**Heavy-lift industrial hexacopter drone**

**Who needs it and why**
- Survey, inspection and mapping crews who carry cameras and scanners too heavy for a small drone.
- We sell through dealers, who train the crews and do the repairs. A damaged rotor unit or landing gear must be exchangeable without soldering.

**Flight**
- Payload: 6 kg.
- Take-off mass with full payload: under 25 kg.
- Hover: 45 minutes without payload, at least 20 minutes with 6 kg.
- Total lift: at least 1.5 times the weight at full payload.

**Size and handling**
- At most 2.4 m across the turning propellers.
- Packed for an estate car, with no piece longer than 1 m.
- One person sets it up without tools, apart from the payload's own screws.
- Whatever comes off for transport must not go back in a wrong place.
- At least 280 mm of free height under the payload face.
- Landings at 1 m/s with full payload, also on one side first, leave nothing bent.

**Payload interface (fixed by existing payloads)**
- Four M4 threads on a 100 mm square.
- 80 W at battery voltage, 44.4 V nominal, and control: M12 socket, A-coded, five contacts.
- Video by 100 Mbit/s Ethernet: M12 socket, D-coded, four contacts.

**Environment**
- Rain to IP43, damp air, and up to 40 °C in full sun.

**Volume and cost**
- 120 aircraft a year.
- A premium product, but spare parts must stay affordable. Avoid tooling that this volume can't repay.

**Open**
- Structure, materials, processes and suppliers are the designer's choice.

---

**What 6 kg asks of six rotors**

A sum of the groups gives 16.8 kg for the aircraft with batteries but without leads. The power leads in the arms add 12 × 0.77 m × 27 g/m = 250 g, and all others about 150 g. That makes 17.2 kg, so 23.2 kg at take-off. A parachute has yet to join them, so I size legs, frame and supply for 23.5 kg. That is 231 N, or 38 N a rotor in hover. I set full thrust at 59 N a rotor: 6 × 59 / 231 = 1.53 times the weight.

**Propeller size and arm length**

Propellers of 584 mm would do with motors of 1.0 N·m. With them 15 kg would hover on 1,600 W, for 45 minutes, but the aircraft would weigh 16.4 kg and stay up for about 39. Held to 120 A near the landing voltage, they would also lift just under 1.5 times the weight. Hover power goes with mass^1.5 / diameter, so propellers of 737 mm keep to 1,600 W up to 15 × (737 / 584)^(2/3) = 17.5 kg. For the same lift, torque grows with diameter, so they need a larger motor on every arm. At the 2.4 m limit, with 50 mm between tips, propellers could be 767 mm across, but each arm would have to be 32 mm longer.

The rotors stand 785 mm from the centre and from each other, which leaves 48 mm between tips. Their inner tips pass at 417 mm, 23 mm outside the coupling collars. The span is 2 × (785 + 368.5) = 2,307 mm.

**Drive**

At 38 N and 2,660 rpm a rotor takes about 340 W, so 340 / 279 rad/s = 1.2 N·m. At 59 N it takes about 1.9 N·m. A flat outrunner rated at 1.5 N·m, with 2.4 at peak, drives the propeller directly, without a reducer. Two 6802 bearings carry the shaft. The continuous margin is nearly a fifth.

The motor stands on a 4 mm aluminium web, which also spreads the heat of the 40 A controller beneath it. Brass sleeves in the cup take the web's screws, so their clamping force does not rest on plastic.

**Arms that come off**

Arms hinged at the hull would save six connectors. Folded down, they hang 407 + 45 = 452 mm, but the ground is 397 mm below the arm plane. Folded sideways, each reaches past the next hinge, 378 mm away. So the arms plug in.

A 32 mm spigot enters a socket by 45 mm and an M42 × 1.5 collar draws its flange home. Full thrust puts 59 N × 407 mm = 24 N·m on this joint. Hand torque of 4 N·m gives roughly 600 N of preload, which holds only about 12 N·m at the flange's 20 mm radius. The long spigot therefore carries the moment, and the collar removes the play only up to there. Loaded hover already exceeds the preload, at 38 N × 407 mm = 15 N·m, so the spigot can rock and its wear needs a test. Nothing yet keeps the collar from shaking loose. It needs a hand-worked catch that holds at whatever angle the collar comes tight; its shape has still to be worked out and tried under vibration.

A key points up on clockwise arms and down on the others. On a wrong stub it stops the arm 13.5 mm short, while the thread catches only at 7 mm. Rolled over to suit the notch, the arm is stopped by its connector at 9 mm. That second margin is 2 mm; one more turn of thread in the collar would leave only 0.5.

The arm is 35 × 1 mm aluminium tube. Its stress is 59 × 403 / 883 mm³ = 27 MPa beside the flange, before any concentration at the rivet hole. Carbon would save about 45 g an arm. Aluminium takes bonded and riveted ends without galvanic trouble.

**A shell that swells on a frame that does not**

A carbon hull could carry the arms and weigh less, but each would be laid up by hand. Rotomoulded PA6 gives the hull and six hollow stubs in one piece, from a mould that 120 a year should repay. Moist PA6 has a modulus near 1.2 GPa, though. Near the stub's end a 40 × 1 mm aluminium spar is some fifteen times as stiff as the 47 mm plastic tube around it.

So spars carry the arms to six milled root blocks. The deck and the floor plate, 30 mm apart between mid-planes, take the moment across as two flanges: 59 N × 638 mm / 30 mm ≈ 1.25 kN an arm. The deck's M5 screws are therefore flight-critical. I estimate 3 mm of rise at a rotor and a lowest arm mode near 19 Hz; both need testing.

Damp PA6 grows by up to 0.8%, which is 2.9 mm at a stub's end, or 3.9 mm when also 40 K warmer. The shell slides on the sockets over O-rings, with 4.5 mm of room. The floor screws pass 6.5 mm holes, and butyl seals the floor. They clamp through the plastic, though: what preload its creep leaves, and whether the floor still slides, must be worked out before release.

**Opening the lid without tools**

Screws need a tool, and a single latch would leave most of the gasket loose. Nine printed hooks ride under pins as the thermoformed PC lid turns 6°. They squeeze a 5 mm foam gasket by 1.6 mm. One toggle latch with a safety catch stops the lid turning back.

**Legs as springs**

Two skids stand 699 mm apart on four flat-oval 7075 legs, 22 × 10 × 2.5 mm. Each leg gives about 17.6 N/mm. With the rotors still carrying the weight, 23.5 kg at 1 m/s puts √(5.9 kg × 17,600 N/m) ≈ 320 N on each, and 320 × 248 mm / 285 mm³ ≈ 280 MPa. A round tube of equal wall and mass is stiffer and would see about 310 MPa.

On one skid the same sum gives 400 MPa, and a fuller estimate 435, against a yield of 455 MPa. With a 2 mm wall the legs would yield there at 23.5 kg, with nothing to spare. Milled yokes take the legs' moment across under the hull. Two detent pins hold each landing frame.

**Supply and leads**

Two 22.2 V, 30 Ah packs in series hold 1.33 kWh and lie either side of the autopilot. Loaded hover draws 2,400 W / 44.4 V = 54 A; the autopilot holds the peak to 120 A. The 90 A battery plugs and 85 A terminals suit this only for short peaks, so after 10 s the autopilot cuts the current to 85 A. Loaded hover on low packs needs 2,400 W / 39.6 V = 61 A of that. Whether plugs and terminals stay cool enough for 10 s is to be tested.

Each arm gets a power pair and a signal lead through spar, coupling and tube. At 19 A peak they stay within 30 A contacts. Slack in the cup lets the motor lift out. The payload feed is fused at 4 A and carries 80 W / 39.6 V = 2.0 A at the landing voltage.

**Making 120 a year**

Motor cups (720 a year) and skid tees (480) should repay simple injection moulds, with draft and slides for their bores. Plates are laser-cut; the floor plate and the payload plate get clinched posts. Coupling parts are turned and hard anodised, since they slide at every set-up. Motors, controllers, propellers, packs, antennas, radio, autopilot, latch and connectors are bought.

**Assembly and repair**

The floor plate goes into the hull first, then yokes, radio and payload mount. Root blocks, spars and sockets are bonded in place, with a drilled template where the deck will be. The boards and battery harness follow, and the deck drops over them. Landing frames, arms, mast and lid come last. A dealer exchanges a complete arm by its collar, or a landing frame by its two pins.

**Check against the brief**

- Payload 6 kg and its M4, M12 and Ethernet interfaces: provided; the mount is to be load-tested.
- Take-off under 25 kg: met, at 23.2 kg as drawn. The parachute may add only 0.3 kg to the 17.2 kg aircraft, because the empty hover allows no more than 17.5 kg.
- 45 minutes empty: to be tested, and likely missed with a parachute. With a tenth of the energy in reserve, 1,200 Wh / 1,560 W = 46 minutes at 17.2 kg. With a parachute of 0.3 kg it is 1,200 Wh / 1,600 W = 45 minutes, with nothing to spare; with one of 0.7 kg, 1,200 Wh / 1,650 W = 44 minutes. Propellers near the 2.4 m limit would allow almost 18 kg, but they and their longer arms would take about 0.1 kg of that. The aluminium frame is the price of the plastic shell.
- 20 minutes with 6 kg: met by calculation, 1,200 / 2,400 h = 30 minutes.
- Lift of 1.5: not shown yet; the estimate is 1.53 times 23.5 kg. At 59 N a rotor draws about 740 W, so near the landing voltage six draw 4,440 W / 39.6 V = 112 A, within the 120 A that the autopilot allows for 10 s. Air at 40 °C makes it 4,440 W × √(313 / 288) = 4,630 W, and with the payload's 80 W that is 119 A. Thrust and current must be measured on a stand; if 120 A does not give the thrust, the propellers must grow. After 10 s, 85 A leaves about 1.25 times, and the buyer must be asked whether that will do.
- Span: met, 2.31 of 2.4 m.
- Packed length: met, under 1 m. The longest piece is the hull with its long antenna folded, 378 + 505 = 883 mm.
- No tools: open until the collars have their catch. Collars, pins, latch and antennas work by hand; set-up by one person is to be tried.
- No wrong place: to be tested, since the connectors float sideways and their bevelled tips may use up part of the 2 mm margin above. The bevel is 1 mm deep, so 1 mm should remain.
- Free height: met, 397 − 71 = 326 mm against 280.
- Landing at 1 m/s: to be tested; one skid first is the weak case. There the legs reach yield at 23.5 × (455 / 435)² = 25.7 kg, but that is a stress margin of less than 5% on an estimate. Before release the bending must be worked out for the thinnest wall, with the parachute's mass.
- IP43: to be tested.
- Heat and damp: 3.9 of 4.5 mm used at the stubs; to be tested. How hot packs and electronics get in the closed hull, at 40 °C in full sun, is still to be calculated.
- Exchange without soldering: met, since arms plug in and landing frames are pinned.
- Cost: not costed. Quotes must show that the moulds pay and spare parts stay affordable.

Two limits remain. The packs are in series, so losing one ends the flight. And I claim no flight with a dead rotor: with its opposite throttled back, four rotors lift 236 N against 231 N, too little for control. Either failure could drop 23 kg on someone, so a parachute with its own battery must stop the rotors and open by itself. That protection is missed so far: a parachute of at most 0.3 kg has to be found, or larger propellers must make room for a heavier one, with a place for it and a way for its pull to reach the frame past the lid. Near the ground it opens too late, so the manual also keeps people out from under the aircraft. The model below has neither the parachute nor the collars' catch, and its release waits for both.

design.py (build123d, millimetres) builds the pieces and their assembly, and ends with product, the parts list, where each made piece names the folder of its shop programs. Part 1 of 4:

FILE: design.py
"""Heavy-lift industrial hexacopter: a round hull, six plug-in arms with direct-drive rotors, and two skid frames."""

import functools
import math

from build123d import *


# ---- Airframe. Heights count from the arm plane, radii from the hull's axis; the nose is +x.
ARM_Z, ROTOR_R = 397, 785
ARMS = [30 + 60 * k for k in range(6)]
CW_ARMS, CCW_ARMS = ARMS[::2], ARMS[1::2]
PARKED = 4.5
CLEAR, SINK_D = {3: 3.4, 4: 4.5, 5: 5.5}, 6.7  # clearance holes, and the countersink for M3

# ---- Hull. The polyamide swells by up to 0.8% in damp air, so the shell floats on the frame: the six sockets centre it, and it slides along each of them.
HULL_R, HULL_WALL = 194, 3
SHOULDER_R, LEDGE_Z, LEDGE_EDGE_R = 68, 40, 4
LIP_R, LIP_Z, LIP_DRAFT, CROWN_Z = 162, 52, 1, 64  # lip round the hatch
BILGE_R, BILGE_TURN, BOWL_R, FLOOR_Z = 25, 50, 120, -42
BELLY_R, BELLY_TOP_R, BELLY_Z = 40, 58, -54
STUB = [(130, 57, 33), (190, 53, 33), (250, 46, 31), (280, 41, 29), (310, 34, 27), (341, 23.5, 23.5)]  # radius, half width, half height
STUB_END, STUB_BORE, STUB_LEAD_IN, STUB_SPARE = 361, 42, 0.5, 18
STUB_FLOAT, FLOOR_HOLE = 4, 6.5  # damp and hot, a stub's end moves out 3.9; the floor swells 1.1 at its outermost screw
LAMP_ANGLES, LAMP_RISE, LAMP_D = (-7.5, 0, 7.5), 4, 8
BUTTON_ANGLES, BUTTON_RISE, BUTTON_D, STATUS_DROP = (172, 188), 8, 12, 55  # at the tail
WHIP_ARMS, WHIP_R, WHIP_Z, WHIP_SLOPE, WHIP_L, SMA_D = (30, 150), 240, -31.4, 3.3, 108, 6.35
LONG_WHIP_L, SMA_FLATS, SMA_HEX, SMA_ELBOW, SMA_NUT = 285, 8, 2, 4, 1.8  # under the left tail stub; the jack's hexagon, elbow and nut
KNUCKLE_D, KNUCKLE_Z, KNUCKLE_TONGUE, KNUCKLE_PLAY, KNUCKLE_TURN = 10, 20, (7, 4), 0.05, 90  # folded, a rod lies above the payload's posts
SADDLE, SADDLE_Z, SADDLE_BOSS_D, SADDLE_TOP, SADDLE_SCREWS, INSERT_D = (38, 18), -35.5, 13, -28.3, (-13, 13), 4  # each jack comes out downward on its saddle
VENT_X, VENT_D = 26, 12  # in the belly
PORTS, PORT_D, PORT_FLANGE, PORT_TAIL = [(124, 17), (124, -17)], 16, 20, 13  # M12 sockets for the payload's supply and its video, ahead of it so that the plugs hang free
STUB_PIN_R, STUB_PIN_D, STUB_PIN_L, STUB_PIN_HEAD = 351, 3, 5, (5.2, 1.8)  # a pin in each side of a stub's end runs in a keyway of the socket and sets its notch upright
PANEL_PLAY = 0.2

# ---- Lid. It is set on loosely and turned clockwise: nine hooks ride under pins in the lip and draw its rim down, and the latch holds the tail.
DOME_H, LID_WALL, LID_Z = 110, 1.7, 43.4
DOME = [(330, 16), (210, 18), (120, 30)]  # from the crown down: radius and angle of each arc
RECESS_Z, RECESS_Y, RECESS_LEAN, RECESS_R, RECESS_EDGE_R = 63, 95, 28, 14, 4
GASKET_IN, GASKET_OUT, GASKET_FLAT, GASKET_T = 173, 179, 3.5, 5  # soft closed-cell EPDM sponge with a slip skin, 14 to 35 kPa at 25%; squeezed 32% at the hooks and 26% at least between them
HOOKS = [36 * k for k in range(-4, 5)]  # each holds 11 N at most; their stops centre the lid however far the lip has swollen
LID_TURN, LID_RANGE = 6, 25  # from the first angle to the second the hooks are free of their pins
LID_PIN_Z, LID_PIN_D, LID_PIN_L = 47, 6, 6  # each is gauged from the ledge beside it, and each hook from the rim, so neither need be flat
HOOK_PLAY, HOOK_Z, HOOK_TOP, HOOK_STOP, HOOK_LAND, HOOK_RAMP = 2, 40.6, 55, 6, 6, (10, 2.2)  # radial play, of which the lip's swelling takes 1.3; the ramp's length and rise
LATCH_TILT, LATCH_R, LATCH_Z, LATCH_TURN = 30, 181, 33.5, 105  # flat at the tail
LATCH_T, LATCH_W, LATCH_PIVOT, LATCH_BAIL, LATCH_WIRE, LATCH_HOOK = 0.8, 15, 5, (-4, 3.6), 1.8, 13.2  # toggle latch 40
LATCH_RIVETS, CATCH_RIVETS, RIVET_D = [(-6.5, 0), (-17, 0)], [(LATCH_HOOK + 6, -4.25), (LATCH_HOOK + 6, 4.25)], 2.5
CATCH_RIVET_D = 2.4  # blind, so that the catch goes on with the lid seated
SAFETY_PIVOT, SAFETY_W, SAFETY_NOSE, SAFETY_WINDOW, SAFETY_TURN = (-12, 2.6), 5.6, 2.2, (-12.9, -7.5), 20  # its sprung safety catch

# ---- Frame. A spar in each stub takes the arm's moment to a root block, and deck and floor plate carry it across as two flanges.
SPAR_D, SPAR_WALL, SPAR_R = 40, 1, 144  # a rotor rises 3 mm at full thrust, and the arms' lowest mode is 19 Hz
ROOT_R, ROOT_L, ROOT_D, ROOT_BORE, ROOT_CORNER = 142, 30, 45, 37, 3.5
BULKHEAD_T, BULKHEAD_Z, EAR_W, EAR_H, ROOT_SCREW_Y, ROOT_HOLE = 10, -34, 77, 9, 33, 5.2
FOOT_L, FOOT_W, FOOT_T, CHEEK_T, CHEEK_Z, SKIRT_Z = 18, 40, 4, 3, -11, -23
STUD_R, STUD_Y, STUD_L = 132, 9, 12

# ---- Arm and its coupling
TUBE_D, TUBE_WALL, TUBE_END = 35, 1, 740
TUBE_LEAD_IN = (0.5, 1.5)  # depth and length: the collar's O-ring goes on over the inner end
COLLAR_D, COLLAR_L, COLLAR_R, COLLAR_EDGE = 50, 32, 361.5, 0.5
FACE_R, THREAD_D, THREAD_PITCH, THREAD_L, COLLAR_TURNS = 378, 42, 1.5, 10.5, 4  # M42 x 1.5
SOCKET_L, SOCKET_LAP, SOCKET_TAIL_BORE, SOCKET_PLAY, RELIEF_D, RELIEF_L = 63, 28, 34, 0.3, 39.6, 2.5
STUB_SEAL, STUB_SEAL_R, STUB_GROOVE = (38, 2), 346.6, (39, 2.6)  # the stub slides on this O-ring, squeezed 25% dry and 16% swollen; its groove's root and width
KEYWAY_W, KEYWAY_FLOOR, KEYWAY_SPARE = 3.1, 18, 0.5
SPIGOT_D, SPIGOT_L, SPIGOT_PLAY, SPIGOT_BORE, SPIGOT_LAP = 32, 45, 0.12, 28, 35  # the anodising takes 0.05 of the play
LAND_BORE, LAND_L = 25, 17  # thick wall round the key
FLANGE_D, FLANGE_T, GLUE_GAP = 39.8, 4, 0.3
KEY_D, KEY_L, KEY_BACK, KEY_OUT = 3, 8, 12, 19.4  # the key enters 13.5 from home, before the plug (9) and the collar's thread (7)
NOTCH_W, NOTCH_DEPTH, NOTCH_FLARE = 3.1, 14.5, 1.5
SPIGOT_RIVET, CUP_RIVET, RIVET_PLAY = (409, 4), (728, 3.2), 0.1  # radius and diameter: under each bonded lap, they lock it and set the motor upright
CORD, GROOVE_W, GROOVE_DEPTH, SOCKET_SEAL, COLLAR_SEAL = 1.5, 2, 1.2, 45, 26  # O-rings
CARRIER_D, CARRIER_T, CARRIER_SEAT, CARRIER_R, CARRIER_LEDGE = 29, 4, 29.2, 320, 2  # each carrier has a shoulder behind it
ARM_PLUG, ARM_NOSE, RECEPTACLE_R, PLUG_R, NOSE_BEVEL = (10, 20), (7.6, 17.6), 313, 352, 2.5
PLUG_GAP, PLUG_ENGAGED, PLUG_FLOAT = 1.5, 9, 0.6  # the shells stay apart, so the collar clamps only metal; each half floats sideways on its bushes
PLUG_EAR_W, PLUG_EAR_T, PLUG_SCREWS = 7, 2, (-10, 10)  # undone through the open coupling, a receptacle draws out with its leads and their plugs
BUNG_D, BUNG_T, BUNG_R, BUNG_DROP = 34, 4, 715, 10
ARM_LEADS = [(5.5, 3.5), (-5.5, 3.5), (0, 2)]  # plus, minus and signal: place across the arm and diameter
SOCKET_R, SPIGOT_R, TUBE_R = FACE_R - SOCKET_L, FACE_R - SPIGOT_L, FACE_R + FLANGE_T
SPAR_L, MATE_R = SOCKET_R + SOCKET_LAP - SPAR_R, SPIGOT_R - PLUG_EAR_T

# ---- Motor cup
CUP_D, CUP_TOP, CUP_BOTTOM, CUP_WALL, CUP_EDGE_R, CUP_RIM_R, CUP_DRAFT = 91, 36, -26, 2.5, 6, 0.8, 0.7
CORE_DRAFT = 1
NECK_D, NECK_END, NECK_BEVEL, NECK_BLEND = 42, 68, 1.8, 2
NECK_RIB, NECK_RIB_PLAY = 2, 0.04  # four ribs centre the tube in its glue
LIMITER_D, LIMITER_BORE, LIMITER_HEAD, LIMITER_GRIP = 5, 3.3, (6.5, 1), 0.05  # the web's screws clamp these sleeves, not the plastic
TOWER_R, TOWER_D, TOWER_BORE, TOWER_RIB, DRAIN_R, DRAIN_D = 32, 10.6, 6.9, 1.5, 16, 10
WEB_T, WEB_HUB_D, WEB_R, WEB_ARM_W, WEB_HOLE, WEB_SINK_D = 4, 52, 42.7, 12, 19, 9  # the hole clears the flange of the motor's shaft
ESC, ESC_EAR_Y, ESC_EAR_T = (50, 28, 12), 20, 2
LOOP_X, LOOP_Z = 37.5, (-19.6, 3.6)  # slack in the leads, so that the drive lifts out of its cup

# ---- Motor and propeller
MOTOR_Z, MOTOR_D, MOTOR_H, MOTOR_PCD = 11, 84, 32, 36
BELL_T, BELL_EDGE_R, BELL_HUB_D, BELL_WINDOW_R, BELL_WINDOW = 3, 2.5, 28, 27, 26
STATOR_D, STATOR_BORE, STATOR_Z, STATOR_H, SLOTS, MAGNETS = 76, 54, 9.5, 15, 36, 42
BEARING_BORE, BEARING_D, BEARING_W, BEARING_Z = 15, 24, 5, (1.2, 21.5)  # 6802
PROP_D, HUB_W, HUB_L, HUB_T, HUB_EDGE_R, PILOT_D, PROP_SCREW_X = 737, 32, 72, 6, 1.5, 10, 10
BLADE = [(52, 48, 15, 5.5), (164, 46, 13, 4.5), (265, 34, 9, 3.5), (PROP_D / 2, 20, 7, 2.5)]  # radius, chord, angle, thickness
TOWERS = [45 + 90 * k for k in range(4)]

# ---- Landing gear
LEG_X, LEG_W, LEG_T, LEG_WALL, LEG_CORNER = 82, 22, 10, 2.5, 4  # 7075 stays elastic at 23.5 kg and 1.5 m/s on both skids, or 1 m/s on one
LEG_START, LEG_Z, LEG_HOLE, LEG_HOLE_Y = 66, -49, 5.6, 78.25  # the pin bears on the hole's inner side
LEG_PATH = [(54, 26, 60), (20, 64, 330)]  # a straight, then a bend's angle and radius
SEAT_Y, SEAT_W, SEAT_H, SEAT_BACK, SEAT_FRONT, SEAT_PLAY = 78, 29.5, 14, 20, 24, 0.3  # each end of a yoke
YOKE_W, YOKE_BOSS_D = 10, 16  # the bar takes the legs' moment across, past the hull's floor
SEAT_SCREWS, SEAT_LUG_R, PIN_D, PIN_HOLE, PIN_GRIP, PIN_EYE = (36, 28), 5.5, 5, 5.15, 30, 7.3
SKID_D, SKID_WALL, SKID_L, SLEEVE_BORE = 18, 1, 656, 17.5  # the sleeve is stretched on
TEE_D, TEE_L, TEE_H, TEE_WALL, TEE_RIB, TEE_DRAFT = 22, 46, 34, 1.8, 2.5, 0.6

# ---- Antenna mast
MAST_R, CLAMP_W, CLAMP_OVAL, CLAMP_EAR, CLAMP_EAR_H, CLAMP_GAP, CLAMP_SCREW_Y = 272, 22, (48, 35), 57.5, 8, 1.5, 52.5
MAST_Z, MAST_TOP, MAST_D, MAST_FOOT_D, MAST_BORE = 45, 80, 18, 22, 9  # the lead's plug passes the bore
LINER_D, LINER_Z, LINER_L, MAST_HOLE = 12, 26, 7.5, 11.6  # squeezed in the stub's hole and under the mast, it keeps the rain out
MAST_BOSS_W, MAST_SEAT, MAST_PLAY, MAST_SPIGOT_L, MAST_SCREW_Z = 24, 16, 0.05, 12, 40.5  # a countersunk screw sets and locks the compass's heading
MAST_FLANGE, DISC_SCREWS = (36, 3), [(14, a) for a in (90, 195, 345)]  # uneven, so that the antenna fits only with its front to the nose
DISC_Z, DISC_D, DISC_H = 86, 126, 26
DISC_SOCKET, DISC_THREAD = 4, 7

# ---- Under the hull
RADIO, RADIO_Y = (60, 100, 22), -115
RADIO_SEAL = 25  # O-ring round the boss that takes its leads into the hull
RADIO_SCREWS, RADIO_BOSS, RADIO_BOSS_D, RADIO_BOSS_H = [(x, y) for x in (-22, 22) for y in (-72, -116)], (13, -93), 20, 9
DAMPERS, DAMPER_D, DAMPER_H = [(x, y) for x in (-68, 68) for y in (-30, 30)], 15, 15
DAMPER_STUD, KEEPER_D, KEEPER_L, KEEPER_HOLE, KEEPER_WASHER = 10, 8, 10, 12, (16, 1.2)  # the keepers catch the payload if the rubber tears
PAYLOAD_T, PAYLOAD_SQUARE, PAYLOAD_HOLE, PAYLOAD_CORNER, PAYLOAD_TIP = 4, 100, 96, (58, 61), 100  # four M4 on a 100 mm square
PAYLOAD_POST_L = 14  # the posts' ends are the payload's face, below every stud, keeper and the radio

# ---- Inside the hull
FLOOR_IN, PLATE_R, PLATE_T, PLATE_HOLE = FLOOR_Z + HULL_WALL, 142, 2, 80
POST_R, POST_D, POST_L, DECK_R, DECK_T = 100, 7.1, 30, 157.5, 2
DECK_WINDOWS = [*[(66, a, 48) for a in (60, 120, 240, 300)], *[(115, a, 36) for a in ARMS]]  # radius, angle and diameter
DECK_Z = FLOOR_IN + POST_L + DECK_T
GROMMET_X, GROMMET_D, GROMMET_BORE, GROMMET_FLANGE, GROMMET_LIP = -65, 20, 15, 25, 2
WINDOW_X, WINDOW, WINDOW_CORNER, TRIM_WALL, TRIM_LAP = 74, (32, 36), 6, 1, 2  # the 10-way plug and the payload's fuse are reached through the deck
BATTERY, BATTERY_Y, BATTERY_CORNER = (212, 90, 59), 71, 8
PULL_LOOP = (100, 20, 12)  # on each pack
TRAY_T, TRAY_PLAY, TRAY_STOP, TRAY_TAB, TRAY_BASE, TRAY_BOLT, PAD_T = 1, 2, (44, 18), (32, 15), 186, (84, -33), 4  # flanges: length and height
STOP_PAD = (11, 40, 2)  # foam on each stop just touches the pack and takes up its tolerance
STRAP_X, STRAP_W, STRAP_T, STRAP_SLOT, STRAP_Z, STRAP_LAP = 75, 20, 1.5, (23, 3.5), 9.5, 30  # each end is looped through a tab of the tray
BATTERY_Z = DECK_Z + TRAY_T + PAD_T
XT90, XT90_PITCH, XT90_SCREWS, XT90_FLANGE, XT90_H, XT90_WELL, XT90_GRIP = (22, 12), 11, 32, 3, 20, 8, 12
XT90_AT, XT90_SPLAY, XT90_POST_L, XT90_WINDOW = (-124, 24), 45, 25, (26, 16)  # they stand on the floor plate, and the deck lifts off over them
XT90_Z = FLOOR_IN + XT90_POST_L
PLUG_GRIP = 0.04
PILOT, PILOT_PLATE, PILOT_PLATE_T, PILOT_FEET, BOBBIN = (84, 44, 14), (112, 42), 1.5, (100, 32), 8
PUCK_D, PUCK_Z = 40, 68
BOARD_T, PDB_R, PDB_POST_D, PDB_POST_L = 1.6, 66, 4.2, 10
PDB_Z = FLOOR_IN + PDB_POST_L
PDB_SCREWS = [(46, 0), (52, 60), (52, 120), (42, 180), (52, 240), (52, 300), (89, -5)]  # radius and angle
PDB_TAB, PDB_CORNER = (94, 38), 3  # its tab lies under the deck's window
XT60, XT60_R, XT60_PITCH, XT60_GRIP, SIGNAL_R, RIBBON_X = (17, 15.6, 8.2), 50, 7.2, 12, 40, 66.5
FEEDS, SENSE = [(44, 300), (44, 60), (44, 120)], (60, 240)  # 12 V, 5 V, 5 V; the packs' middle tap: radius and angle
FUSE_X, FUSE, FUSE_Z, HOLDER, HOLDER_PITCH, CLIP_T = 77, (5.2, 20), 8, (25, 9.6, 3.5), 22.5, 0.4  # IEC 60127, 5 x 20
PAYLOAD_FEED, PAYLOAD_HEADER, PAYLOAD_PLUG, PAYLOAD_PITCH, PAYLOAD_PEG = (85, 12), (9.9, 9.7, 4.4), (8, 6.9), 3, 4.3  # Micro-Fit, at the tab's edge
# Each voltage has a latching series of its own, so that no plug enters another's header: width, depth and mated height
XA_2, ZE_3, CLIK_4, GH_2, GH_10 = (7.5, 6.4, 9.8), (9, 5.8, 7.5), (12, 6.9, 9), (5.8, 4.3, 7.3), (15.8, 4.3, 7.3)  # pack voltage, 12 V, 5 V, one drive signal, all six
PH_2 = (5.9, 4.5, 9)  # only the packs' middle tap
TERMINALS, TERMINAL, LUG_L, LUG_AXIS = [(-55, 7.5), (-55, -7.5)], (12, 12, 6), 23, -2.5
SENSOR, SENSOR_HOLE, SENSOR_FROM_LUG = (14, 20, 24), 11, 35  # a lug passes its hole
REGULATOR, REGULATOR_CORNER, REGULATOR_VOLTS = (58, 30), 2, (12, 5, 5)
REGULATOR_HOLES = {12: [(-25, -11), (20, -11)], 5: [(-25, -11), (25, -11)]}  # a board fits only the posts for its voltage
REGULATOR_R, REGULATORS = 124, [angle for _, angle in FEEDS]  # on the floor plate, each outboard of its feed
REGULATOR_IN, REGULATOR_OUTS = (-23, 10), {12: [(22, 9.5), (10, 9.5)], 5: [(21, 9.5)]}

UP = (Align.CENTER, Align.CENTER, Align.MIN)
DOWN = (Align.CENTER, Align.CENTER, Align.MAX)
FLIP = Rot(180, 0, 0)
LATCH_FLAT = Plane((-LATCH_R, 0, LATCH_Z), x_dir=Vector(0, 0, 1).rotate(Axis.Y, LATCH_TILT), z_dir=Vector(-1, 0, 0).rotate(Axis.Y, LATCH_TILT))


def polar(r, angle):
    return r * math.cos(math.radians(angle)), r * math.sin(math.radians(angle))


def tan(angle):
    return math.tan(math.radians(angle))


def corners(x, y):
    """The four places of a pattern x by y, about the origin."""
    return [(a * x / 2, b * y / 2) for a, b in ((1, 1), (-1, 1), (-1, -1), (1, -1))]


def turned(*profile):
    """A body of revolution about z, from (diameter, z) corners."""
    with BuildPart(mode=Mode.PRIVATE) as body:
        with BuildSketch(Plane.XZ):
            Polygon(*[(d / 2, z) for d, z in profile], align=None)
        revolve(axis=Axis.Z)
    return body.part


def tube(outside, bore, length):
    with BuildPart() as piece:
        with BuildSketch():
            Circle(outside / 2)
            Circle(bore / 2, mode=Mode.SUBTRACT)
        extrude(amount=length)
    return piece.part


BOWL_CENTRE = Vector(HULL_R - BILGE_R, 0) - Vector(polar(BOWL_R - BILGE_R, -BILGE_TURN))
POSTS = [polar(POST_R, 60 * k) for k in range(6)]
LEG_SCREWS = [(x + dx, y + dy) for x, y in corners(2 * LEG_X, 2 * SEAT_Y) for dx, dy in corners(*SEAT_SCREWS)]
FLOOR_SCREWS = [*LEG_SCREWS, *RADIO_SCREWS, *DAMPERS]


def on_wall(angle, rise, centre=(HULL_R - SHOULDER_R, 0), radius=SHOULDER_R):
    """A place on the hull's wall, with z pointing outward."""
    return Rot(0, 0, angle) * Pos(centre[0], 0, centre[1]) * Rot(0, 90 - rise, 0) * Pos(0, 0, radius)


LAMPS = [*[on_wall(a, LAMP_RISE) for a in LAMP_ANGLES], on_wall(180, -STATUS_DROP, (BOWL_CENTRE.X, BOWL_CENTRE.Y), BOWL_R)]
BUTTONS = [on_wall(a, BUTTON_RISE) for a in BUTTON_ANGLES]
STUB_PINS = [Rot(0, 0, a) * Pos(STUB_PIN_R, 0) * Rot(side, 0, 0) * Pos(0, 0, STUB[-1][1]) for a in ARMS for side in (90, -90)]
LID_PINS = [Rot(0, 0, a) * Pos(LIP_R - (LID_PIN_Z - LEDGE_Z) * tan(LIP_DRAFT), 0, LID_PIN_Z) * Rot(0, 90 - LIP_DRAFT, 0) for a in HOOKS]
LID_PIN_SINKS = [at * Pos(0, 0, -HULL_WALL) * FLIP for at in LID_PINS]
INSERTS = [Location((*polar(WHIP_R + x, a), WHIP_Z + x * tan(WHIP_SLOPE)), (180, 0, 0)) for a in WHIP_ARMS for x in SADDLE_SCREWS]
HULL_HOLES = [  # place with z outward, diameter
    *[(at, LAMP_D + PANEL_PLAY) for at in LAMPS],
    *[(at, BUTTON_D + PANEL_PLAY) for at in BUTTONS],
    *[(LATCH_FLAT.location * Pos(x, y), RIVET_D + PANEL_PLAY) for x, y in LATCH_RIVETS],
    *[(Location((x, y, FLOOR_Z), (180, 0, 0)), FLOOR_HOLE) for x, y in FLOOR_SCREWS],
    (Location((*RADIO_BOSS, FLOOR_Z), (180, 0, 0)), RADIO_BOSS_D + 2),
    *[(Location((x, y, FLOOR_Z), (180, 0, 0)), PORT_D + 0.25) for x, y in PORTS],
    (Location((VENT_X, 0, BELLY_Z), (180, 0, 0)), VENT_D + PANEL_PLAY),
    *[(Location((*polar(WHIP_R, a), WHIP_Z), (180, 0, 0)), SADDLE_BOSS_D + 0.5) for a in WHIP_ARMS],
    *[(at, INSERT_D) for at in INSERTS],
    (Location((0, -MAST_R, STUB[2][2])), MAST_HOLE),
    *[(at, STUB_PIN_D) for at in STUB_PINS],
]


# ======== Hull and lid


@functools.cache
def stub_body(inset):
    """One stub along +x with its closed end, or with inset the room inside it."""
    with BuildPart(mode=Mode.PRIVATE) as stub:
        for x, half_w, half_h in STUB:
            with BuildSketch(Plane.YZ.offset(x)):
                Ellipse(half_w - inset, half_h - inset)
        loft()
        extrude(stub.faces().sort_by(Axis.X)[-1], amount=STUB_END + STUB_SPARE - STUB[-1][0] - inset)
        fillet(stub.faces().sort_by(Axis.X)[-1].edges(), 8 - inset)
    return stub.part


@functools.cache
def hull_body(inset):
    """The closed hull as it leaves the mould, or with inset the room inside it."""
    floor, ledge, lip = FLOOR_Z + inset, LEDGE_Z - inset, LIP_R - inset
    chine = (BOWL_CENTRE.X + math.sqrt((BOWL_R - inset) ** 2 - (BOWL_CENTRE.Y - floor) ** 2), floor)
    knee = Vector(HULL_R - BILGE_R, 0) + Vector(polar(BILGE_R - inset, -BILGE_TURN))
    brow = (HULL_R - SHOULDER_R + math.sqrt((SHOULDER_R - inset) ** 2 - ledge**2), ledge)
    belly = [(0, BELLY_Z + inset), (BELLY_R - 0.3 * inset, BELLY_Z + inset), (BELLY_TOP_R - 0.3 * inset, floor)]
    with BuildPart(mode=Mode.PRIVATE) as body:
        with BuildSketch(Plane.XZ) as side:
            with BuildLine():
                RadiusArc(chine, knee, inset - BOWL_R)
                RadiusArc(knee, (HULL_R - inset, 0), inset - BILGE_R)
                RadiusArc((HULL_R - inset, 0), brow, inset - SHOULDER_R)
                Polyline(brow, (lip, ledge), (lip - (CROWN_Z - LEDGE_Z) * tan(LIP_DRAFT), CROWN_Z - inset), (0, CROWN_Z + 10 - inset), *belly, chine)
            make_face()
            for corner, radius in ((brow, LEDGE_EDGE_R - inset), ((lip, CROWN_Z), 6 - inset), ((lip, ledge), 0.5 + inset)):
                fillet(side.vertices().sort_by_distance(corner)[0], radius)
        revolve(axis=Axis.Z)
        split(bisect_by=LATCH_FLAT.offset(-inset), keep=Keep.BOTTOM)
        with PolarLocations(0, len(ARMS), start_angle=ARMS[0]):
            add(stub_body(inset))
    return body.part


def make_hull():
    with BuildPart() as hull:
        add(hull_body(0))
        add(hull_body(HULL_WALL), mode=Mode.SUBTRACT)
        split(bisect_by=Plane.XY.offset(LIP_Z), keep=Keep.BOTTOM)
        with PolarLocations(STUB_END, len(ARMS), start_angle=ARMS[0]):  # stubs cut open and bored for their sockets
            Box(2 * STUB_SPARE, 60, 60, align=(Align.MIN, Align.CENTER, Align.CENTER), mode=Mode.SUBTRACT)
            Cylinder(STUB_BORE / 2, 60, rotation=(0, 90, 0), mode=Mode.SUBTRACT)
            Cone(STUB_BORE / 2 - STUB_LEAD_IN, STUB_BORE / 2 + 3 * STUB_LEAD_IN, 4 * STUB_LEAD_IN, rotation=(0, 90, 0), mode=Mode.SUBTRACT)
        with Locations(*LID_PIN_SINKS):  # heads flush inside the lip, so that the deck passes
            CounterSinkHole(CLEAR[3] / 2, SINK_D / 2, HULL_WALL + 1, 90)
        add([at * Solid.make_cylinder(d / 2, 12, Plane.XY.offset(-8)) for at, d in HULL_HOLES], mode=Mode.SUBTRACT)
    return hull.part


@functools.cache
def lid_body(inset):
    """The lid's dome as a solid that runs on below its rim, or with inset the room under it."""
    lean = math.radians(RECESS_LEAN)
    foot = (RECESS_Y - inset * (1 - math.sin(lean)) / math.cos(lean), RECESS_Z - inset)
    with BuildPart(mode=Mode.PRIVATE) as body:
        with BuildSketch(Plane.XZ):
            with BuildLine():
                at, way = Vector(0, DOME_H - inset), Vector(1, 0)
                for radius, angle in DOME:
                    arc = JernArc(at, way, radius - inset, -angle)
                    at, way = arc @ 1, arc % 1
                Polyline(at, (0, at.Y), (0, DOME_H - inset))
            make_face()
        revolve(axis=Axis.Z)
        with BuildSketch(Plane.YZ) as recess:
            Polygon(foot, (HULL_R, foot[1]), (HULL_R, foot[1] + 60), (foot[0] - 60 * math.tan(lean), foot[1] + 60), align=None)
            fillet(recess.vertices().sort_by_distance(foot)[0], RECESS_R + inset)
            mirror(about=Plane.YZ)
        extrude(amount=HULL_R, both=True, mode=Mode.SUBTRACT)
        rims = [e for e in body.edges() if (e @ 0.5).Z > foot[1] - 1 and abs((e @ 0.5).Y) > 50 and e.geom_type != GeomType.LINE]
        fillet(rims, RECESS_EDGE_R - inset)
        split(bisect_by=LATCH_FLAT.offset(-inset), keep=Keep.BOTTOM)
    return body.part


def make_lid():
    with BuildPart() as lid:
        add(lid_body(0))
        add(lid_body(LID_WALL), mode=Mode.SUBTRACT)
        split(bisect_by=Plane.XY.offset(LID_Z))
        with Locations(*[LATCH_FLAT.location * Pos(x, y) for x, y in CATCH_RIVETS]):
            Hole((CATCH_RIVET_D + RIVET_PLAY) / 2, 2 * LID_WALL)
    return lid.part


HOOK_R = LIP_R + LID_PIN_L / 2
HOOK_SPAN, HOOK_TURN = math.degrees((HOOK_STOP + HOOK_LAND + HOOK_RAMP[0]) / HOOK_R), math.degrees((HOOK_STOP + LID_PIN_D / 2) / HOOK_R)  # from its closed end to its mouth, and to its pin


def make_lid_hook():
    inside, outside, clear = LIP_R + HOOK_PLAY, GASKET_IN - 0.5, LEDGE_Z + GASKET_T + 0.5
    land, stop, knee, (ramp, rise) = LID_PIN_Z - LID_PIN_D / 2, LID_PIN_D / 2, LID_PIN_D / 2 - HOOK_LAND, HOOK_RAMP
    at_pin = Plane(polar(LIP_R, -HOOK_TURN), x_dir=polar(1, 90 - HOOK_TURN), z_dir=polar(1, -HOOK_TURN))
    with BuildPart() as hook:  # bonded to the dome on a fixture; its closed end lies on y = 0
        with BuildSketch(Plane.XZ):
            Polygon((inside, HOOK_Z), (outside, HOOK_Z), (outside, clear), (outside + 1, clear), (outside + 1, HOOK_TOP), (inside, HOOK_TOP), align=None)
        revolve(axis=-Axis.Z, revolution_arc=HOOK_SPAN)
        add(lid_body(LID_WALL + GLUE_GAP / 2), mode=Mode.INTERSECT)
        with BuildSketch(at_pin):  # the pin's way: ramp, land and stop
            Polygon((stop, land), (stop, HOOK_TOP), (knee - 2 * ramp, HOOK_TOP), (knee - 2 * ramp, land - 2 * rise), (knee, land), align=None)
        extrude(amount=LID_PIN_L + HOOK_PLAY, mode=Mode.SUBTRACT)
        with BuildSketch(at_pin), Locations((stop, LID_PIN_Z + 2)):  # no feather edge beside it
            Rectangle(3 * ramp, LID_PIN_D, align=(Align.MAX, Align.MIN))
        extrude(amount=2 * LID_PIN_L, mode=Mode.SUBTRACT)
    return hook.part


def make_lid_gasket():
    with BuildPart() as gasket:
        with BuildSketch():
            for radius, mode in ((GASKET_OUT, Mode.ADD), (GASKET_IN, Mode.SUBTRACT)):
                add(split(Circle(radius, mode=Mode.PRIVATE), Plane.YZ.offset(GASKET_FLAT - radius), mode=Mode.PRIVATE), mode=mode)  # flat under the latch
        extrude(amount=GASKET_T)
    return gasket.part


def make_latch_base():
    with BuildPart() as base:
        with Locations((-9.2, 0)):
            Box(23.7, 7.5, LATCH_T, align=UP)
        with BuildSketch(Plane.XZ):  # ears for the lever and the safety catch
            for (x, z), radius in (((0, LATCH_PIVOT), 2.7), (SAFETY_PIVOT, 1.7)):
                with Locations((x, z)):
                    Circle(radius)
                    Rectangle(2 * radius, z, align=(Align.CENTER, Align.MAX))
        extrude(amount=3.75, both=True)
        with Locations((0, 0, LATCH_T)):
            Box(40, 5.9, 10, align=UP, mode=Mode.SUBTRACT)
        with Locations(*[(x, y, LATCH_T) for x, y in LATCH_RIVETS]):
            Hole((RIVET_D + PANEL_PLAY) / 2)
        with Locations((0, 0, LATCH_PIVOT)):
            Cylinder(1, 10.8, rotation=(90, 0, 0))
        with Locations((SAFETY_PIVOT[0], 0, SAFETY_PIVOT[1])):
            Cylinder(0.6, 7.5, rotation=(90, 0, 0))
    return base.part


def make_latch_lever():
    top = LATCH_PIVOT + 3.8
    with BuildPart() as lever:
        with BuildSketch(Plane.XZ):
            with Locations((0, LATCH_PIVOT)):
                Circle(3.8)
            Polygon((0, top), (-21, top), (-25, top + 1.6), (-25, top + 0.8), (-21, top - 0.8), (-18, top - 1.6), (-5, 1.8), (0, 1.2), align=None)
        extrude(amount=4.7, both=True)
        with Locations((-8, 0, top - LATCH_T)):
            Box(26, 7.8, 10, align=DOWN, mode=Mode.SUBTRACT)
        with Locations((3, 0, top)):
            Box(6, 7.8, 4, mode=Mode.SUBTRACT)
        with Locations((sum(SAFETY_WINDOW) / 2, 0, top)):
            Box(SAFETY_WINDOW[1] - SAFETY_WINDOW[0], SAFETY_W + 0.6, 4, mode=Mode.SUBTRACT)
        for (x, z), d in (((0, LATCH_PIVOT), 2), (LATCH_BAIL, LATCH_WIRE)):
            with Locations((x, 0, z)):
                Cylinder(d / 2 + 0.05, LATCH_W, rotation=(90, 0, 0), mode=Mode.SUBTRACT)
    return lever.part


def make_latch_safety_catch():
    (x, z), hook = SAFETY_PIVOT, LATCH_PIVOT + 3.9  # it hooks over the lever, which rides it aside in closing
    with BuildPart() as pawl:
        with BuildSketch(Plane.XZ), Locations((x, 0)):
            Polygon((0.8, z), (0.8, hook + 2.1), (-0.4, hook + 2.1), (-SAFETY_NOSE, hook + 0.2), (-SAFETY_NOSE, hook), (-0.7, hook), (-0.7, z), align=None)
            with Locations((0, z)):
                Circle(1.5)
                Circle(0.65, mode=Mode.SUBTRACT)
        extrude(amount=SAFETY_W / 2, both=True)
    return pawl.part


def make_latch_bail():
    (x, z), y, end = LATCH_BAIL, (LATCH_W - LATCH_WIRE) / 2, LATCH_HOOK + LATCH_WIRE / 2
    with BuildPart() as bail:
        with BuildLine():
            FilletPolyline((x, -3.9, z), (x, -y, z), (end, -y, z), (end, y, z), (x, y, z), (x, 3.9, z), radius=1.6)
        with BuildSketch(Plane((x, -3.9, z), z_dir=(0, 1, 0))):
            Circle(LATCH_WIRE / 2)
        sweep()
    return bail.part


def make_latch_catch():
    rear, top = 9.5, LATCH_BAIL[1] + 0.75 * LATCH_WIRE  # the bail bears at x = 0
    with BuildPart() as catch:
        with Locations((0.2, 0)):
            Box(rear - 0.2, LATCH_W, LATCH_T, align=(Align.MIN, Align.CENTER, Align.MIN))
        fillet(catch.edges().filter_by(Axis.Z), 1.5 * LATCH_T)
        with BuildSketch(Plane.XZ):  # the hook, bent up from the plate
            with Locations((LATCH_WIRE, top)):
                Circle(LATCH_WIRE + LATCH_T)
                Circle(LATCH_WIRE, mode=Mode.SUBTRACT)
                Rectangle(5, 5, align=(Align.MAX, Align.MIN), mode=Mode.INTERSECT)
            with Locations((0, LATCH_T)):
                Rectangle(LATCH_T, top - LATCH_T, align=(Align.MAX, Align.MIN))
                Circle(LATCH_T)
            Rectangle(2 * LATCH_T, LATCH_T, align=Align.MIN)
        extrude(amount=3.75, both=True)
        with Locations(*[(x - LATCH_HOOK, y, LATCH_T) for x, y in CATCH_RIVETS]):
            Hole((RIVET_D + PANEL_PLAY) / 2)
    return catch.part


# ======== Frame. A root block's origin lies on its spar's axis, at the inner face of its bulkhead; x points outward.

DECK_UNDER, PLATE_TOP = DECK_Z - DECK_T, FLOOR_IN + PLATE_T
ROOT_SCREWS, ROOT_STUDS = [(BULKHEAD_T / 2, y) for y in (-ROOT_SCREW_Y, ROOT_SCREW_Y)], [(STUD_R - ROOT_R, y) for y in (-STUD_Y, STUD_Y)]


def round_the_hull(*places):
    """Places of one root block, at all six of them."""
    return [tuple(Vector(ROOT_R + x, y).rotate(Axis.Z, a))[:2] for a in ARMS for x, y in places]


def root_ring():
    """The spar's seat, with a skirt down each side."""
    with BuildSketch(mode=Mode.PRIVATE) as outline:
        Circle(ROOT_D / 2)
        with GridLocations(ROOT_D - CHEEK_T, 0, 2, 1):
            Rectangle(CHEEK_T, -SKIRT_Z, align=(Align.CENTER, Align.MAX))
        fillet([v for v in outline.vertices() if abs(v.X) < ROOT_D / 2 - 1 and v.Y > SKIRT_Z + 1], ROOT_CORNER)
    return outline.sketch


def root_bulkhead(bottom):
    """The wall that joins seat, ears and foot."""
    side = [(ROOT_D / 2, 0), (ROOT_D / 2, DECK_UNDER), (EAR_W / 2, DECK_UNDER), (EAR_W / 2, DECK_UNDER - EAR_H), (FOOT_W / 2, BULKHEAD_Z)]
    with BuildSketch(mode=Mode.PRIVATE) as outline:
        Circle(ROOT_D / 2)
        Polygon(*[(-y, z) for y, z in side], *side[::-1], align=None)
        Rectangle(FOOT_W, -bottom, align=(Align.CENTER, Align.MAX))
        fillet([v for v in outline.vertices() if abs(v.X) < ROOT_SCREW_Y and abs(v.Y - DECK_UNDER) < 0.01], ROOT_CORNER)
    return outline.sketch


def root_foot():
    with BuildSketch(mode=Mode.PRIVATE) as outline:
        with Locations((0, PLATE_TOP)):
            Rectangle(FOOT_W, CHEEK_Z - PLATE_TOP, align=(Align.CENTER, Align.MIN))
        with Locations((0, PLATE_TOP + FOOT_T)):
            RectangleRounded(FOOT_W - 2 * CHEEK_T, ROOT_D, ROOT_CORNER, align=(Align.CENTER, Align.MIN), mode=Mode.SUBTRACT)
    return outline.sketch


def make_root_block():
    seat, shoulder = SPAR_D + GLUE_GAP, SPAR_R - ROOT_R
    with BuildPart() as block:
        extrude(Plane.YZ * root_ring(), amount=ROOT_L, dir=(1, 0, 0))
        extrude(Plane.YZ * root_bulkhead(BULKHEAD_Z), amount=BULKHEAD_T, dir=(1, 0, 0))
        extrude(Plane.YZ * root_foot(), amount=FOOT_L, dir=(-1, 0, 0))
        with Locations(Rot(0, 90, 0)):
            add(turned((0, 0), (ROOT_BORE, 0), (ROOT_BORE, shoulder), (seat, shoulder), (seat, ROOT_L - 0.8), (seat + 1.6, ROOT_L), (0, ROOT_L)), mode=Mode.SUBTRACT)
        with Locations(*ROOT_SCREWS):
            Hole(5 / 2)
        with Locations(*ROOT_STUDS):
            Hole(CLEAR[4] / 2)
    return block.part


def make_spar():
    return tube(SPAR_D, SPAR_D - 2 * SPAR_WALL, SPAR_L)


# ======== Arms. Round pieces lie along z, from their inner end.

SOCKET_SEAT_D, SOCKET_TAIL_D, SOCKET_CARRIER = STUB_BORE - SOCKET_PLAY, SPAR_D - 2 * SPAR_WALL - GLUE_GAP, CARRIER_R - SOCKET_R
SOCKET_RELIEF = SOCKET_L - THREAD_L - RELIEF_L
SOCKET_OUTSIDE = [  # diameter, z
    (SOCKET_TAIL_D - 1, 0), (SOCKET_TAIL_D, 0.5), (SOCKET_TAIL_D, SOCKET_LAP), (SPAR_D, SOCKET_LAP), (SOCKET_SEAT_D, SOCKET_LAP + 1.5), (SOCKET_SEAT_D, SOCKET_RELIEF),
    (RELIEF_D, SOCKET_RELIEF), (RELIEF_D, SOCKET_L - THREAD_L), (THREAD_D, SOCKET_L - THREAD_L), (THREAD_D, SOCKET_L - 1), (THREAD_D - 2, SOCKET_L)]
SOCKET_INSIDE = [
    (SPIGOT_D + 1.2, SOCKET_L), (SPIGOT_D, SOCKET_L - 1), (SPIGOT_D, SOCKET_L - SPIGOT_L - 1), (CARRIER_SEAT, SOCKET_L - SPIGOT_L - 2.5), (CARRIER_SEAT, SOCKET_CARRIER),
    (LAND_BORE, SOCKET_CARRIER), (LAND_BORE, SOCKET_CARRIER - CARRIER_LEDGE), (SOCKET_TAIL_BORE, SOCKET_CARRIER - CARRIER_LEDGE), (SOCKET_TAIL_BORE, 0.3), (SOCKET_TAIL_BORE + 0.6, 0)]
KEYWAY = (STUB_PIN_R - SOCKET_R - KEYWAY_SPARE, STUB_PIN_R - SOCKET_R + STUB_FLOAT + KEYWAY_SPARE)  # the centres of its ends
SPIGOT_FIT, SPIGOT_GLUED, SPIGOT_END = SPIGOT_D - SPIGOT_PLAY, TUBE_D - 2 * TUBE_WALL - GLUE_GAP, SPIGOT_L + FLANGE_T + SPIGOT_LAP
SPIGOT_OUTSIDE = [
    (SPIGOT_FIT - 1, 0), (SPIGOT_FIT, 1.8), (SPIGOT_FIT, SPIGOT_L), (FLANGE_D, SPIGOT_L), (FLANGE_D, SPIGOT_L + FLANGE_T),
    (SPIGOT_GLUED, SPIGOT_L + FLANGE_T), (SPIGOT_GLUED, SPIGOT_END - 1), (SPIGOT_GLUED - 1.2, SPIGOT_END)]
SPIGOT_INSIDE = [
    (SPIGOT_BORE + 1, SPIGOT_END), (SPIGOT_BORE, SPIGOT_END - 0.5), (SPIGOT_BORE, SPIGOT_L + FLANGE_T), (LAND_BORE, SPIGOT_L + FLANGE_T),
    (LAND_BORE, SPIGOT_L - LAND_L), (SPIGOT_BORE, SPIGOT_L - LAND_L), (SPIGOT_BORE, CARRIER_T), (CARRIER_SEAT, CARRIER_T), (CARRIER_SEAT, 0)]
COLLAR_SHOULDER, COLLAR_MOUTH, COLLAR_BORE = TUBE_R - COLLAR_R, FACE_R - COLLAR_TURNS * THREAD_PITCH - COLLAR_R, TUBE_D + 0.4
COLLAR_RELIEF, COLLAR_SKIRT, COLLAR_THROAT = 3.15, 2 * STUB[-1][1] + 1, THREAD_D + 1  # the stub's end slides into the skirt
COLLAR_INSIDE = [(COLLAR_SKIRT, 0), (COLLAR_SKIRT, STUB_FLOAT), (COLLAR_THROAT, STUB_FLOAT + 1), (COLLAR_THROAT, COLLAR_MOUTH - 1), (THREAD_D, COLLAR_MOUTH - 1)]


def make_stub_socket():
    with BuildPart() as socket:
        add(turned(*SOCKET_OUTSIDE, *SOCKET_INSIDE))
        with Locations((0, 0, SOCKET_SEAL)):
            Cylinder(SPIGOT_D / 2 + GROOVE_DEPTH, GROOVE_W, mode=Mode.SUBTRACT)
        with BuildSketch(Plane.YZ), Locations((0, SOCKET_L)):  # notch for the arm's key
            SlotOverall(2 * NOTCH_DEPTH, NOTCH_W, rotation=90)
            RegularPolygon(NOTCH_W / 2 + NOTCH_FLARE, 4)
        extrude(amount=THREAD_D, mode=Mode.SUBTRACT)
        with BuildSketch(Plane.XY.offset(STUB_SEAL_R - SOCKET_R)):  # groove for the stub's O-ring
            Circle(STUB_BORE / 2)
            Circle(STUB_GROOVE[0] / 2, mode=Mode.SUBTRACT)
        extrude(amount=STUB_GROOVE[1] / 2, both=True, mode=Mode.SUBTRACT)
        for side in (1, -1):  # keyways for the stub's pins
            with BuildSketch(Plane((0, side * KEYWAY_FLOOR, sum(KEYWAY) / 2), x_dir=(0, 0, 1), z_dir=(0, side, 0))):
                SlotCenterToCenter(KEYWAY[1] - KEYWAY[0], KEYWAY_W)
            extrude(amount=STUB_PIN_L, mode=Mode.SUBTRACT)
    return socket.part


def make_arm_spigot():
    with BuildPart() as spigot:
        add(turned(*SPIGOT_OUTSIDE, *SPIGOT_INSIDE))
        with Locations(Location((SPIGOT_D / 2, 0, SPIGOT_L - KEY_BACK), (0, 90, 0))):
            Hole(KEY_D / 2, 5)
        with Locations(Location((0, 0, SPIGOT_RIVET[0] - SPIGOT_R), (0, 90, 0))):  # through both walls: the rivet takes one or the other, by the arm's hand
            Hole((SPIGOT_RIVET[1] + RIVET_PLAY) / 2)
    return spigot.part


def make_collar():
    with BuildPart() as collar:  # diamond knurl outside
        with BuildSketch():
            Circle(COLLAR_D / 2)
        extrude(amount=COLLAR_L)
        chamfer(collar.edges().filter_by(GeomType.CIRCLE), COLLAR_EDGE)
        add(turned((0, 0), *COLLAR_INSIDE, (THREAD_D, COLLAR_SHOULDER), (COLLAR_BORE, COLLAR_SHOULDER), (COLLAR_BORE, COLLAR_L - 0.5), (COLLAR_BORE + 1, COLLAR_L), (0, COLLAR_L)),
            mode=Mode.SUBTRACT)
        with Locations((0, 0, COLLAR_SHOULDER)):  # thread relief
            Cylinder(THREAD_D / 2 + 0.25, COLLAR_RELIEF, align=DOWN, mode=Mode.SUBTRACT)
        with Locations((0, 0, COLLAR_SEAL)):
            Cylinder(TUBE_D / 2 + GROOVE_DEPTH, GROOVE_W, mode=Mode.SUBTRACT)
    return collar.part


def make_arm_tube():
    with BuildPart() as arm:  # x points down
        add(tube(TUBE_D, TUBE_D - 2 * TUBE_WALL, TUBE_END - TUBE_R))
        inner_end = arm.faces().sort_by(Axis.Z)[0]
        chamfer(inner_end.outer_wire().edges(), *TUBE_LEAD_IN, reference=inner_end)
        for r, d in (SPIGOT_RIVET, CUP_RIVET):
            with Locations(Location((TUBE_D / 2, 0, r - TUBE_R), (0, 90, 0))):
                Hole((d + RIVET_PLAY) / 2, 3 * TUBE_WALL)
    return arm.part


def make_arm_bung():
    with BuildPart() as bung:  # shuts the tube against spray and grips the leads; x points down
        with BuildSketch():
            Circle(BUNG_D / 2)
            for y, d in ARM_LEADS:
                with Locations((BUNG_DROP, y)):
                    Circle(d / 2, mode=Mode.SUBTRACT)
        extrude(amount=BUNG_T)
    return bung.part


def make_plug_carrier():
    with BuildPart() as carrier:  # set square to key or notch by a master while it is bonded
        with BuildSketch():
            Circle(CARRIER_D / 2)
            RectangleRounded(*[size + 2 * PLUG_FLOAT for size in ARM_PLUG], 1.5, mode=Mode.SUBTRACT)
        extrude(amount=CARRIER_T)
        with Locations(*[(x, 0) for x in PLUG_SCREWS]):
            Hole(3 / 2)
    return carrier.part

def plug_nose(play):
    """Two bevelled corners let the halves mate one way up only."""
    with BuildSketch(mode=Mode.PRIVATE) as outline:
        Rectangle(ARM_NOSE[0] + play, ARM_NOSE[1] + play)
        chamfer(outline.vertices().group_by(Axis.X)[-1], NOSE_BEVEL)
    return outline.sketch


def plug_shell(length, ear_z):
    """Its ears lie on the carrier's mating side and take the push; their floating bushes are drawn as one with them"""
    with BuildPart(mode=Mode.PRIVATE) as shell:
        with BuildSketch():
            RectangleRounded(*ARM_PLUG, 1.5)
        extrude(amount=length)
        with BuildSketch(Plane.XY.offset(ear_z)):
            SlotCenterToCenter(PLUG_SCREWS[1] - PLUG_SCREWS[0], PLUG_EAR_W)
            with Locations(*[(x, 0) for x in PLUG_SCREWS]):
                Circle(CLEAR[3] / 2, mode=Mode.SUBTRACT)
        extrude(amount=PLUG_EAR_T)
    return shell.part


def make_arm_receptacle():
    shoulder = MATE_R - PLUG_GAP - RECEPTACLE_R
    with BuildPart() as receptacle:  # the same way up in every stub; its contacts are left off
        add(plug_shell(shoulder, CARRIER_R + CARRIER_T - RECEPTACLE_R))
        extrude(Plane.XY.offset(shoulder) * plug_nose(0), amount=PLUG_GAP + PLUG_ENGAGED)
        chamfer(receptacle.edges().group_by(Axis.Z)[-1], 1)
    return receptacle.part


def make_arm_plug():
    with BuildPart() as plug:
        add(plug_shell(PLUG_R - MATE_R, 0))
        extrude(plug_nose(0.3), amount=PLUG_ENGAGED + PLUG_GAP, mode=Mode.SUBTRACT)
    return plug.part


# ======== Motor cup, motor and propeller. The origin lies on the rotor's axis; the hull is toward -x.

TOWER_TOP, NECK_SEAT = MOTOR_Z - WEB_T, ROTOR_R - TUBE_END


def cup_room(inset):
    """The inside of the cup, widened by inset."""
    floor, r = CUP_BOTTOM + CUP_WALL - inset, CUP_D / 2 - CUP_WALL + inset
    with BuildPart(mode=Mode.PRIVATE) as room:
        add(turned((0, floor), (2 * (r + floor * tan(CORE_DRAFT)), floor), (2 * (r + 2 * CUP_TOP * tan(CORE_DRAFT)), 2 * CUP_TOP), (0, 2 * CUP_TOP)))
        fillet(room.edges().filter_by(GeomType.CIRCLE).sort_by(Axis.Z)[0], CUP_EDGE_R - CUP_WALL + inset)
    return room.part


def tower_pin():
    """The screw's well in a tower, open below."""
    ledge, low, hole = TOWER_TOP - CUP_WALL, CUP_BOTTOM - 1, LIMITER_D - LIMITER_GRIP
    return turned((0, low), (TOWER_BORE + 2 * (ledge - low) * tan(0.5), low), (TOWER_BORE, ledge), (hole, ledge), (hole, TOWER_TOP), (0, TOWER_TOP))


def neck_bore():
    """The seat for the arm tube and the way for its leads, along z from the rotor's axis."""
    seat, way, crest = TUBE_D + GLUE_GAP, TUBE_D - 2 * TUBE_WALL, TUBE_D + NECK_RIB_PLAY
    mouth = seat + 2 * (NECK_END - NECK_SEAT) * tan(0.5)
    with BuildPart(mode=Mode.PRIVATE) as bore:
        add(turned((0, NECK_SEAT), (seat, NECK_SEAT), (mouth, NECK_END - 0.4), (mouth + 0.8, NECK_END), (0, NECK_END)))
        with PolarLocations(0, 2, start_angle=45, angular_range=180):
            Box(NECK_D, NECK_RIB, NECK_END, align=UP, mode=Mode.SUBTRACT)
        add(turned((0, 30), (way - 0.3, 30), (way, NECK_SEAT), (crest, NECK_SEAT), (crest, NECK_END - 2), (mouth + 0.8, NECK_END), (0, NECK_END)))
    return bore.part


def make_motor_cup():
    with BuildPart() as cup:
        add(turned((0, CUP_BOTTOM), (CUP_D + 2 * CUP_BOTTOM * tan(CUP_DRAFT), CUP_BOTTOM), (CUP_D, 0), (CUP_D - 2 * CUP_TOP * tan(CUP_DRAFT), CUP_TOP), (0, CUP_TOP)))
        for end, radius in ((0, CUP_EDGE_R), (-1, CUP_RIM_R)):
            fillet(cup.edges().filter_by(GeomType.CIRCLE).sort_by(Axis.Z)[end], radius)
        with Locations(Rot(0, -90, 0)):
            add(turned((0, 0), (NECK_D, 0), (NECK_D, NECK_END - 2 * NECK_BEVEL), (NECK_D - 2 * NECK_BEVEL, NECK_END), (0, NECK_END)))
        fillet(cup.edges().filter_by(GeomType.BSPLINE), NECK_BLEND)
        add(cup_room(0), mode=Mode.SUBTRACT)
        with Locations(Rot(0, -90, 0)):
            add(neck_bore(), mode=Mode.SUBTRACT)
        low = CUP_BOTTOM + CUP_WALL - 1
        foot = TOWER_D + 2 * (TOWER_TOP - low) * tan(0.5)
        with PolarLocations(TOWER_R, len(TOWERS), start_angle=TOWERS[0]):  # towers for the web, each ribbed to the wall
            add(turned((0, low), (foot + 3.6, low), (foot, low + 1.8), (TOWER_D, TOWER_TOP), (0, TOWER_TOP)))
        with BuildSketch(Plane.XY.offset(TOWER_TOP - 1)):
            with PolarLocations(CUP_D / 2 - CUP_WALL + 0.5, len(TOWERS), start_angle=TOWERS[0]):
                Rectangle(CUP_D / 2 - TOWER_R - 5, TOWER_RIB, align=(Align.MAX, Align.CENTER))
        extrude(amount=low + 1 - (TOWER_TOP - 1), taper=-0.5)
        with PolarLocations(TOWER_R, len(TOWERS), start_angle=TOWERS[0]):
            add(tower_pin(), mode=Mode.SUBTRACT)
        with Locations((0, 0, CUP_BOTTOM)), PolarLocations(DRAIN_R, 6):  # air and water leave here
            Cylinder(DRAIN_D / 2, 3 * CUP_WALL, mode=Mode.SUBTRACT)
        with Locations((CUP_RIVET[0] - ROTOR_R, 0)):
            Cylinder((CUP_RIVET[1] + RIVET_PLAY) / 2, NECK_D, align=DOWN, mode=Mode.SUBTRACT)
    return cup.part


def make_limiter():
    across, thick = LIMITER_HEAD
    return turned((LIMITER_BORE, -thick), (across, -thick), (across, 0), (LIMITER_D, 0), (LIMITER_D, CUP_WALL - 0.3), (LIMITER_D - 0.6, CUP_WALL), (LIMITER_BORE, CUP_WALL))


def make_motor_web():
    with BuildPart() as web:  # carries the motor and takes the controller's heat
        with BuildSketch() as outline:
            Rectangle(2 * WEB_R, WEB_ARM_W, rotation=TOWERS[0])
            Rectangle(2 * WEB_R, WEB_ARM_W, rotation=TOWERS[1])
            Circle(WEB_R, mode=Mode.INTERSECT)
            Circle(WEB_HUB_D / 2)
            fillet(outline.vertices(), 2)
            Circle(WEB_HOLE / 2, mode=Mode.SUBTRACT)
        extrude(amount=WEB_T)
        with Locations(Rot(180, 0, 0)), PolarLocations(MOTOR_PCD / 2, 4, start_angle=TOWERS[0]):
            CounterSinkHole(CLEAR[4] / 2, WEB_SINK_D / 2, counter_sink_angle=90)
        with Locations(*[polar(TOWER_R, a) for a in TOWERS], (0, ESC_EAR_Y), (0, -ESC_EAR_Y)):
            Hole(3 / 2)
    return web.part


def make_speed_controller():
    with BuildPart() as esc:
        with BuildSketch():  # base plate with two ears
            RectangleRounded(*ESC[:2], 2)
            SlotCenterToCenter(2 * ESC_EAR_Y, 8, rotation=90)
            with GridLocations(0, 2 * ESC_EAR_Y, 1, 2):
                Circle(CLEAR[3] / 2, mode=Mode.SUBTRACT)
        extrude(amount=-ESC_EAR_T)
        with BuildSketch():
            RectangleRounded(*ESC[:2], 2)
        extrude(amount=-ESC[2])
        with BuildSketch(Plane.XY.offset(-ESC[2])):  # fins
            with GridLocations(0, 4, 1, 6):
                Rectangle(ESC[0] - 8, 1.5)
        extrude(amount=-3)
    return esc.part


def make_motor_base():
    top = BEARING_Z[1] + BEARING_W
    with BuildPart() as base:
        Cylinder(MOTOR_PCD / 2 + 6, 5.5, align=UP)
        Cylinder(BEARING_D / 2 + 2, top, align=UP)
        with BuildSketch(Plane.XY.offset(STATOR_Z)):  # spoked seat for the stator
            Circle(STATOR_BORE / 2)
            Circle(STATOR_BORE / 2 - 1.5, mode=Mode.SUBTRACT)
            with PolarLocations(STATOR_BORE / 4 - 0.5, 6):
                Rectangle(STATOR_BORE / 2 - 1, 2)
        extrude(amount=STATOR_H)
        Hole(BEARING_D / 2 - 1)
        with Locations((0, 0, BEARING_Z[0] + BEARING_W)):
            Cylinder(BEARING_D / 2, 2 * BEARING_W, align=DOWN, mode=Mode.SUBTRACT)
        with Locations((0, 0, BEARING_Z[1])):
            Cylinder(BEARING_D / 2, BEARING_W, align=UP, mode=Mode.SUBTRACT)
        with PolarLocations(MOTOR_PCD / 2, 4, start_angle=TOWERS[0]):
            Cylinder(4 / 2, 5.5, align=UP, mode=Mode.SUBTRACT)
    return base.part


def make_motor_stator():
    with BuildPart() as stator:
        with BuildSketch(Plane.XY.offset(STATOR_Z)):  # yoke and tooth tips
            Circle(STATOR_BORE / 2 + 2.5)
            with PolarLocations(STATOR_D / 2 - 0.7, SLOTS):
                Rectangle(1.2, 5.2)
            Circle(STATOR_BORE / 2, mode=Mode.SUBTRACT)
        extrude(amount=STATOR_H)
        with BuildSketch(Plane.XY.offset(STATOR_Z - 2.5)):  # one coil on each tooth
            with PolarLocations((STATOR_BORE + STATOR_D) / 4 + 0.4, SLOTS):
                Rectangle(8.2, 4.6)
        extrude(amount=STATOR_H + 5)
    return stator.part


def make_motor_magnet_ring():
    top, iron = MOTOR_H - BELL_T, MOTOR_D / 2 - 1.4
    with BuildPart() as ring:
        with BuildSketch(Plane.XY.offset(top)):
            Circle(MOTOR_D / 2)
            Circle(iron, mode=Mode.SUBTRACT)
        extrude(amount=STATOR_Z - 2 - top)
        with BuildSketch(Plane.XY.offset(STATOR_Z - 1)):
            with PolarLocations(iron - 0.9, MAGNETS):
                Rectangle(2.4, 4.8)
        extrude(amount=STATOR_H + 3)
    return ring.part


def make_motor_bell():
    with BuildPart() as bell:
        with BuildSketch(Plane.XY.offset(MOTOR_H)):
            Circle(MOTOR_D / 2)
        extrude(amount=-BELL_T)
        fillet(bell.edges().sort_by(Axis.Z)[-1], BELL_EDGE_R)
        with BuildSketch(Plane.XY.offset(MOTOR_H)):  # six windows, open to the rim
            with PolarLocations(0, 6, start_angle=30):
                Polygon(*[polar(r, a * BELL_WINDOW / 2) for r, a in ((BELL_WINDOW_R, -1), (MOTOR_D, -1), (MOTOR_D, 1), (BELL_WINDOW_R, 1))], align=None)
        extrude(amount=-BELL_T, mode=Mode.SUBTRACT)
        with Locations((0, 0, MOTOR_H)):
            Cylinder(BELL_HUB_D / 2, 4.5, align=DOWN)
            Cylinder(BEARING_BORE / 2 + 1.3, MOTOR_H - BEARING_Z[1] - BEARING_W, align=DOWN)
            Hole(BEARING_BORE / 2)
            with GridLocations(2 * PROP_SCREW_X, 0, 2, 1):
                Hole(3 / 2)
    return bell.part


def make_motor_shaft():
    foot, top = BEARING_Z[0], MOTOR_H + HUB_T + 1
    return turned((9, 0.2), (17, 0.2), (17, foot), (BEARING_BORE, foot), (BEARING_BORE, MOTOR_H), (PILOT_D - 0.05, MOTOR_H), (PILOT_D - 0.05, top - 0.6), (PILOT_D - 1.2, top),
                  (4, top), (4, MOTOR_H - 3), (9, MOTOR_H - 3))


def make_bearing_inner():
    return tube(17.9, BEARING_BORE, BEARING_W)


def make_bearing_outer():
    return tube(BEARING_D, 18, BEARING_W)


def aerofoil(radius, chord, angle, thick, hand):
    """A blade's section; hand 1 leads toward +y, for a propeller that turns anticlockwise."""
    rise = 1.5 if radius > HUB_L / 2 else 0
    with BuildSketch(Plane((radius, 0, HUB_T / 2 + rise), x_dir=Vector(0, hand, 0).rotate(Axis.X, hand * angle), z_dir=(hand, 0, 0)), mode=Mode.PRIVATE) as section:
        with BuildLine():
            Spline((-chord / 2, 0), (0.15 * chord, 0.6 * thick), (chord / 2, 0), tangents=((1, 0.3), (0, -1)))
            Spline((chord / 2, 0), (0.15 * chord, -0.4 * thick), (-chord / 2, 0), tangents=((0, -1), (-1, 0.15)))
        make_face()
    return section.sketch
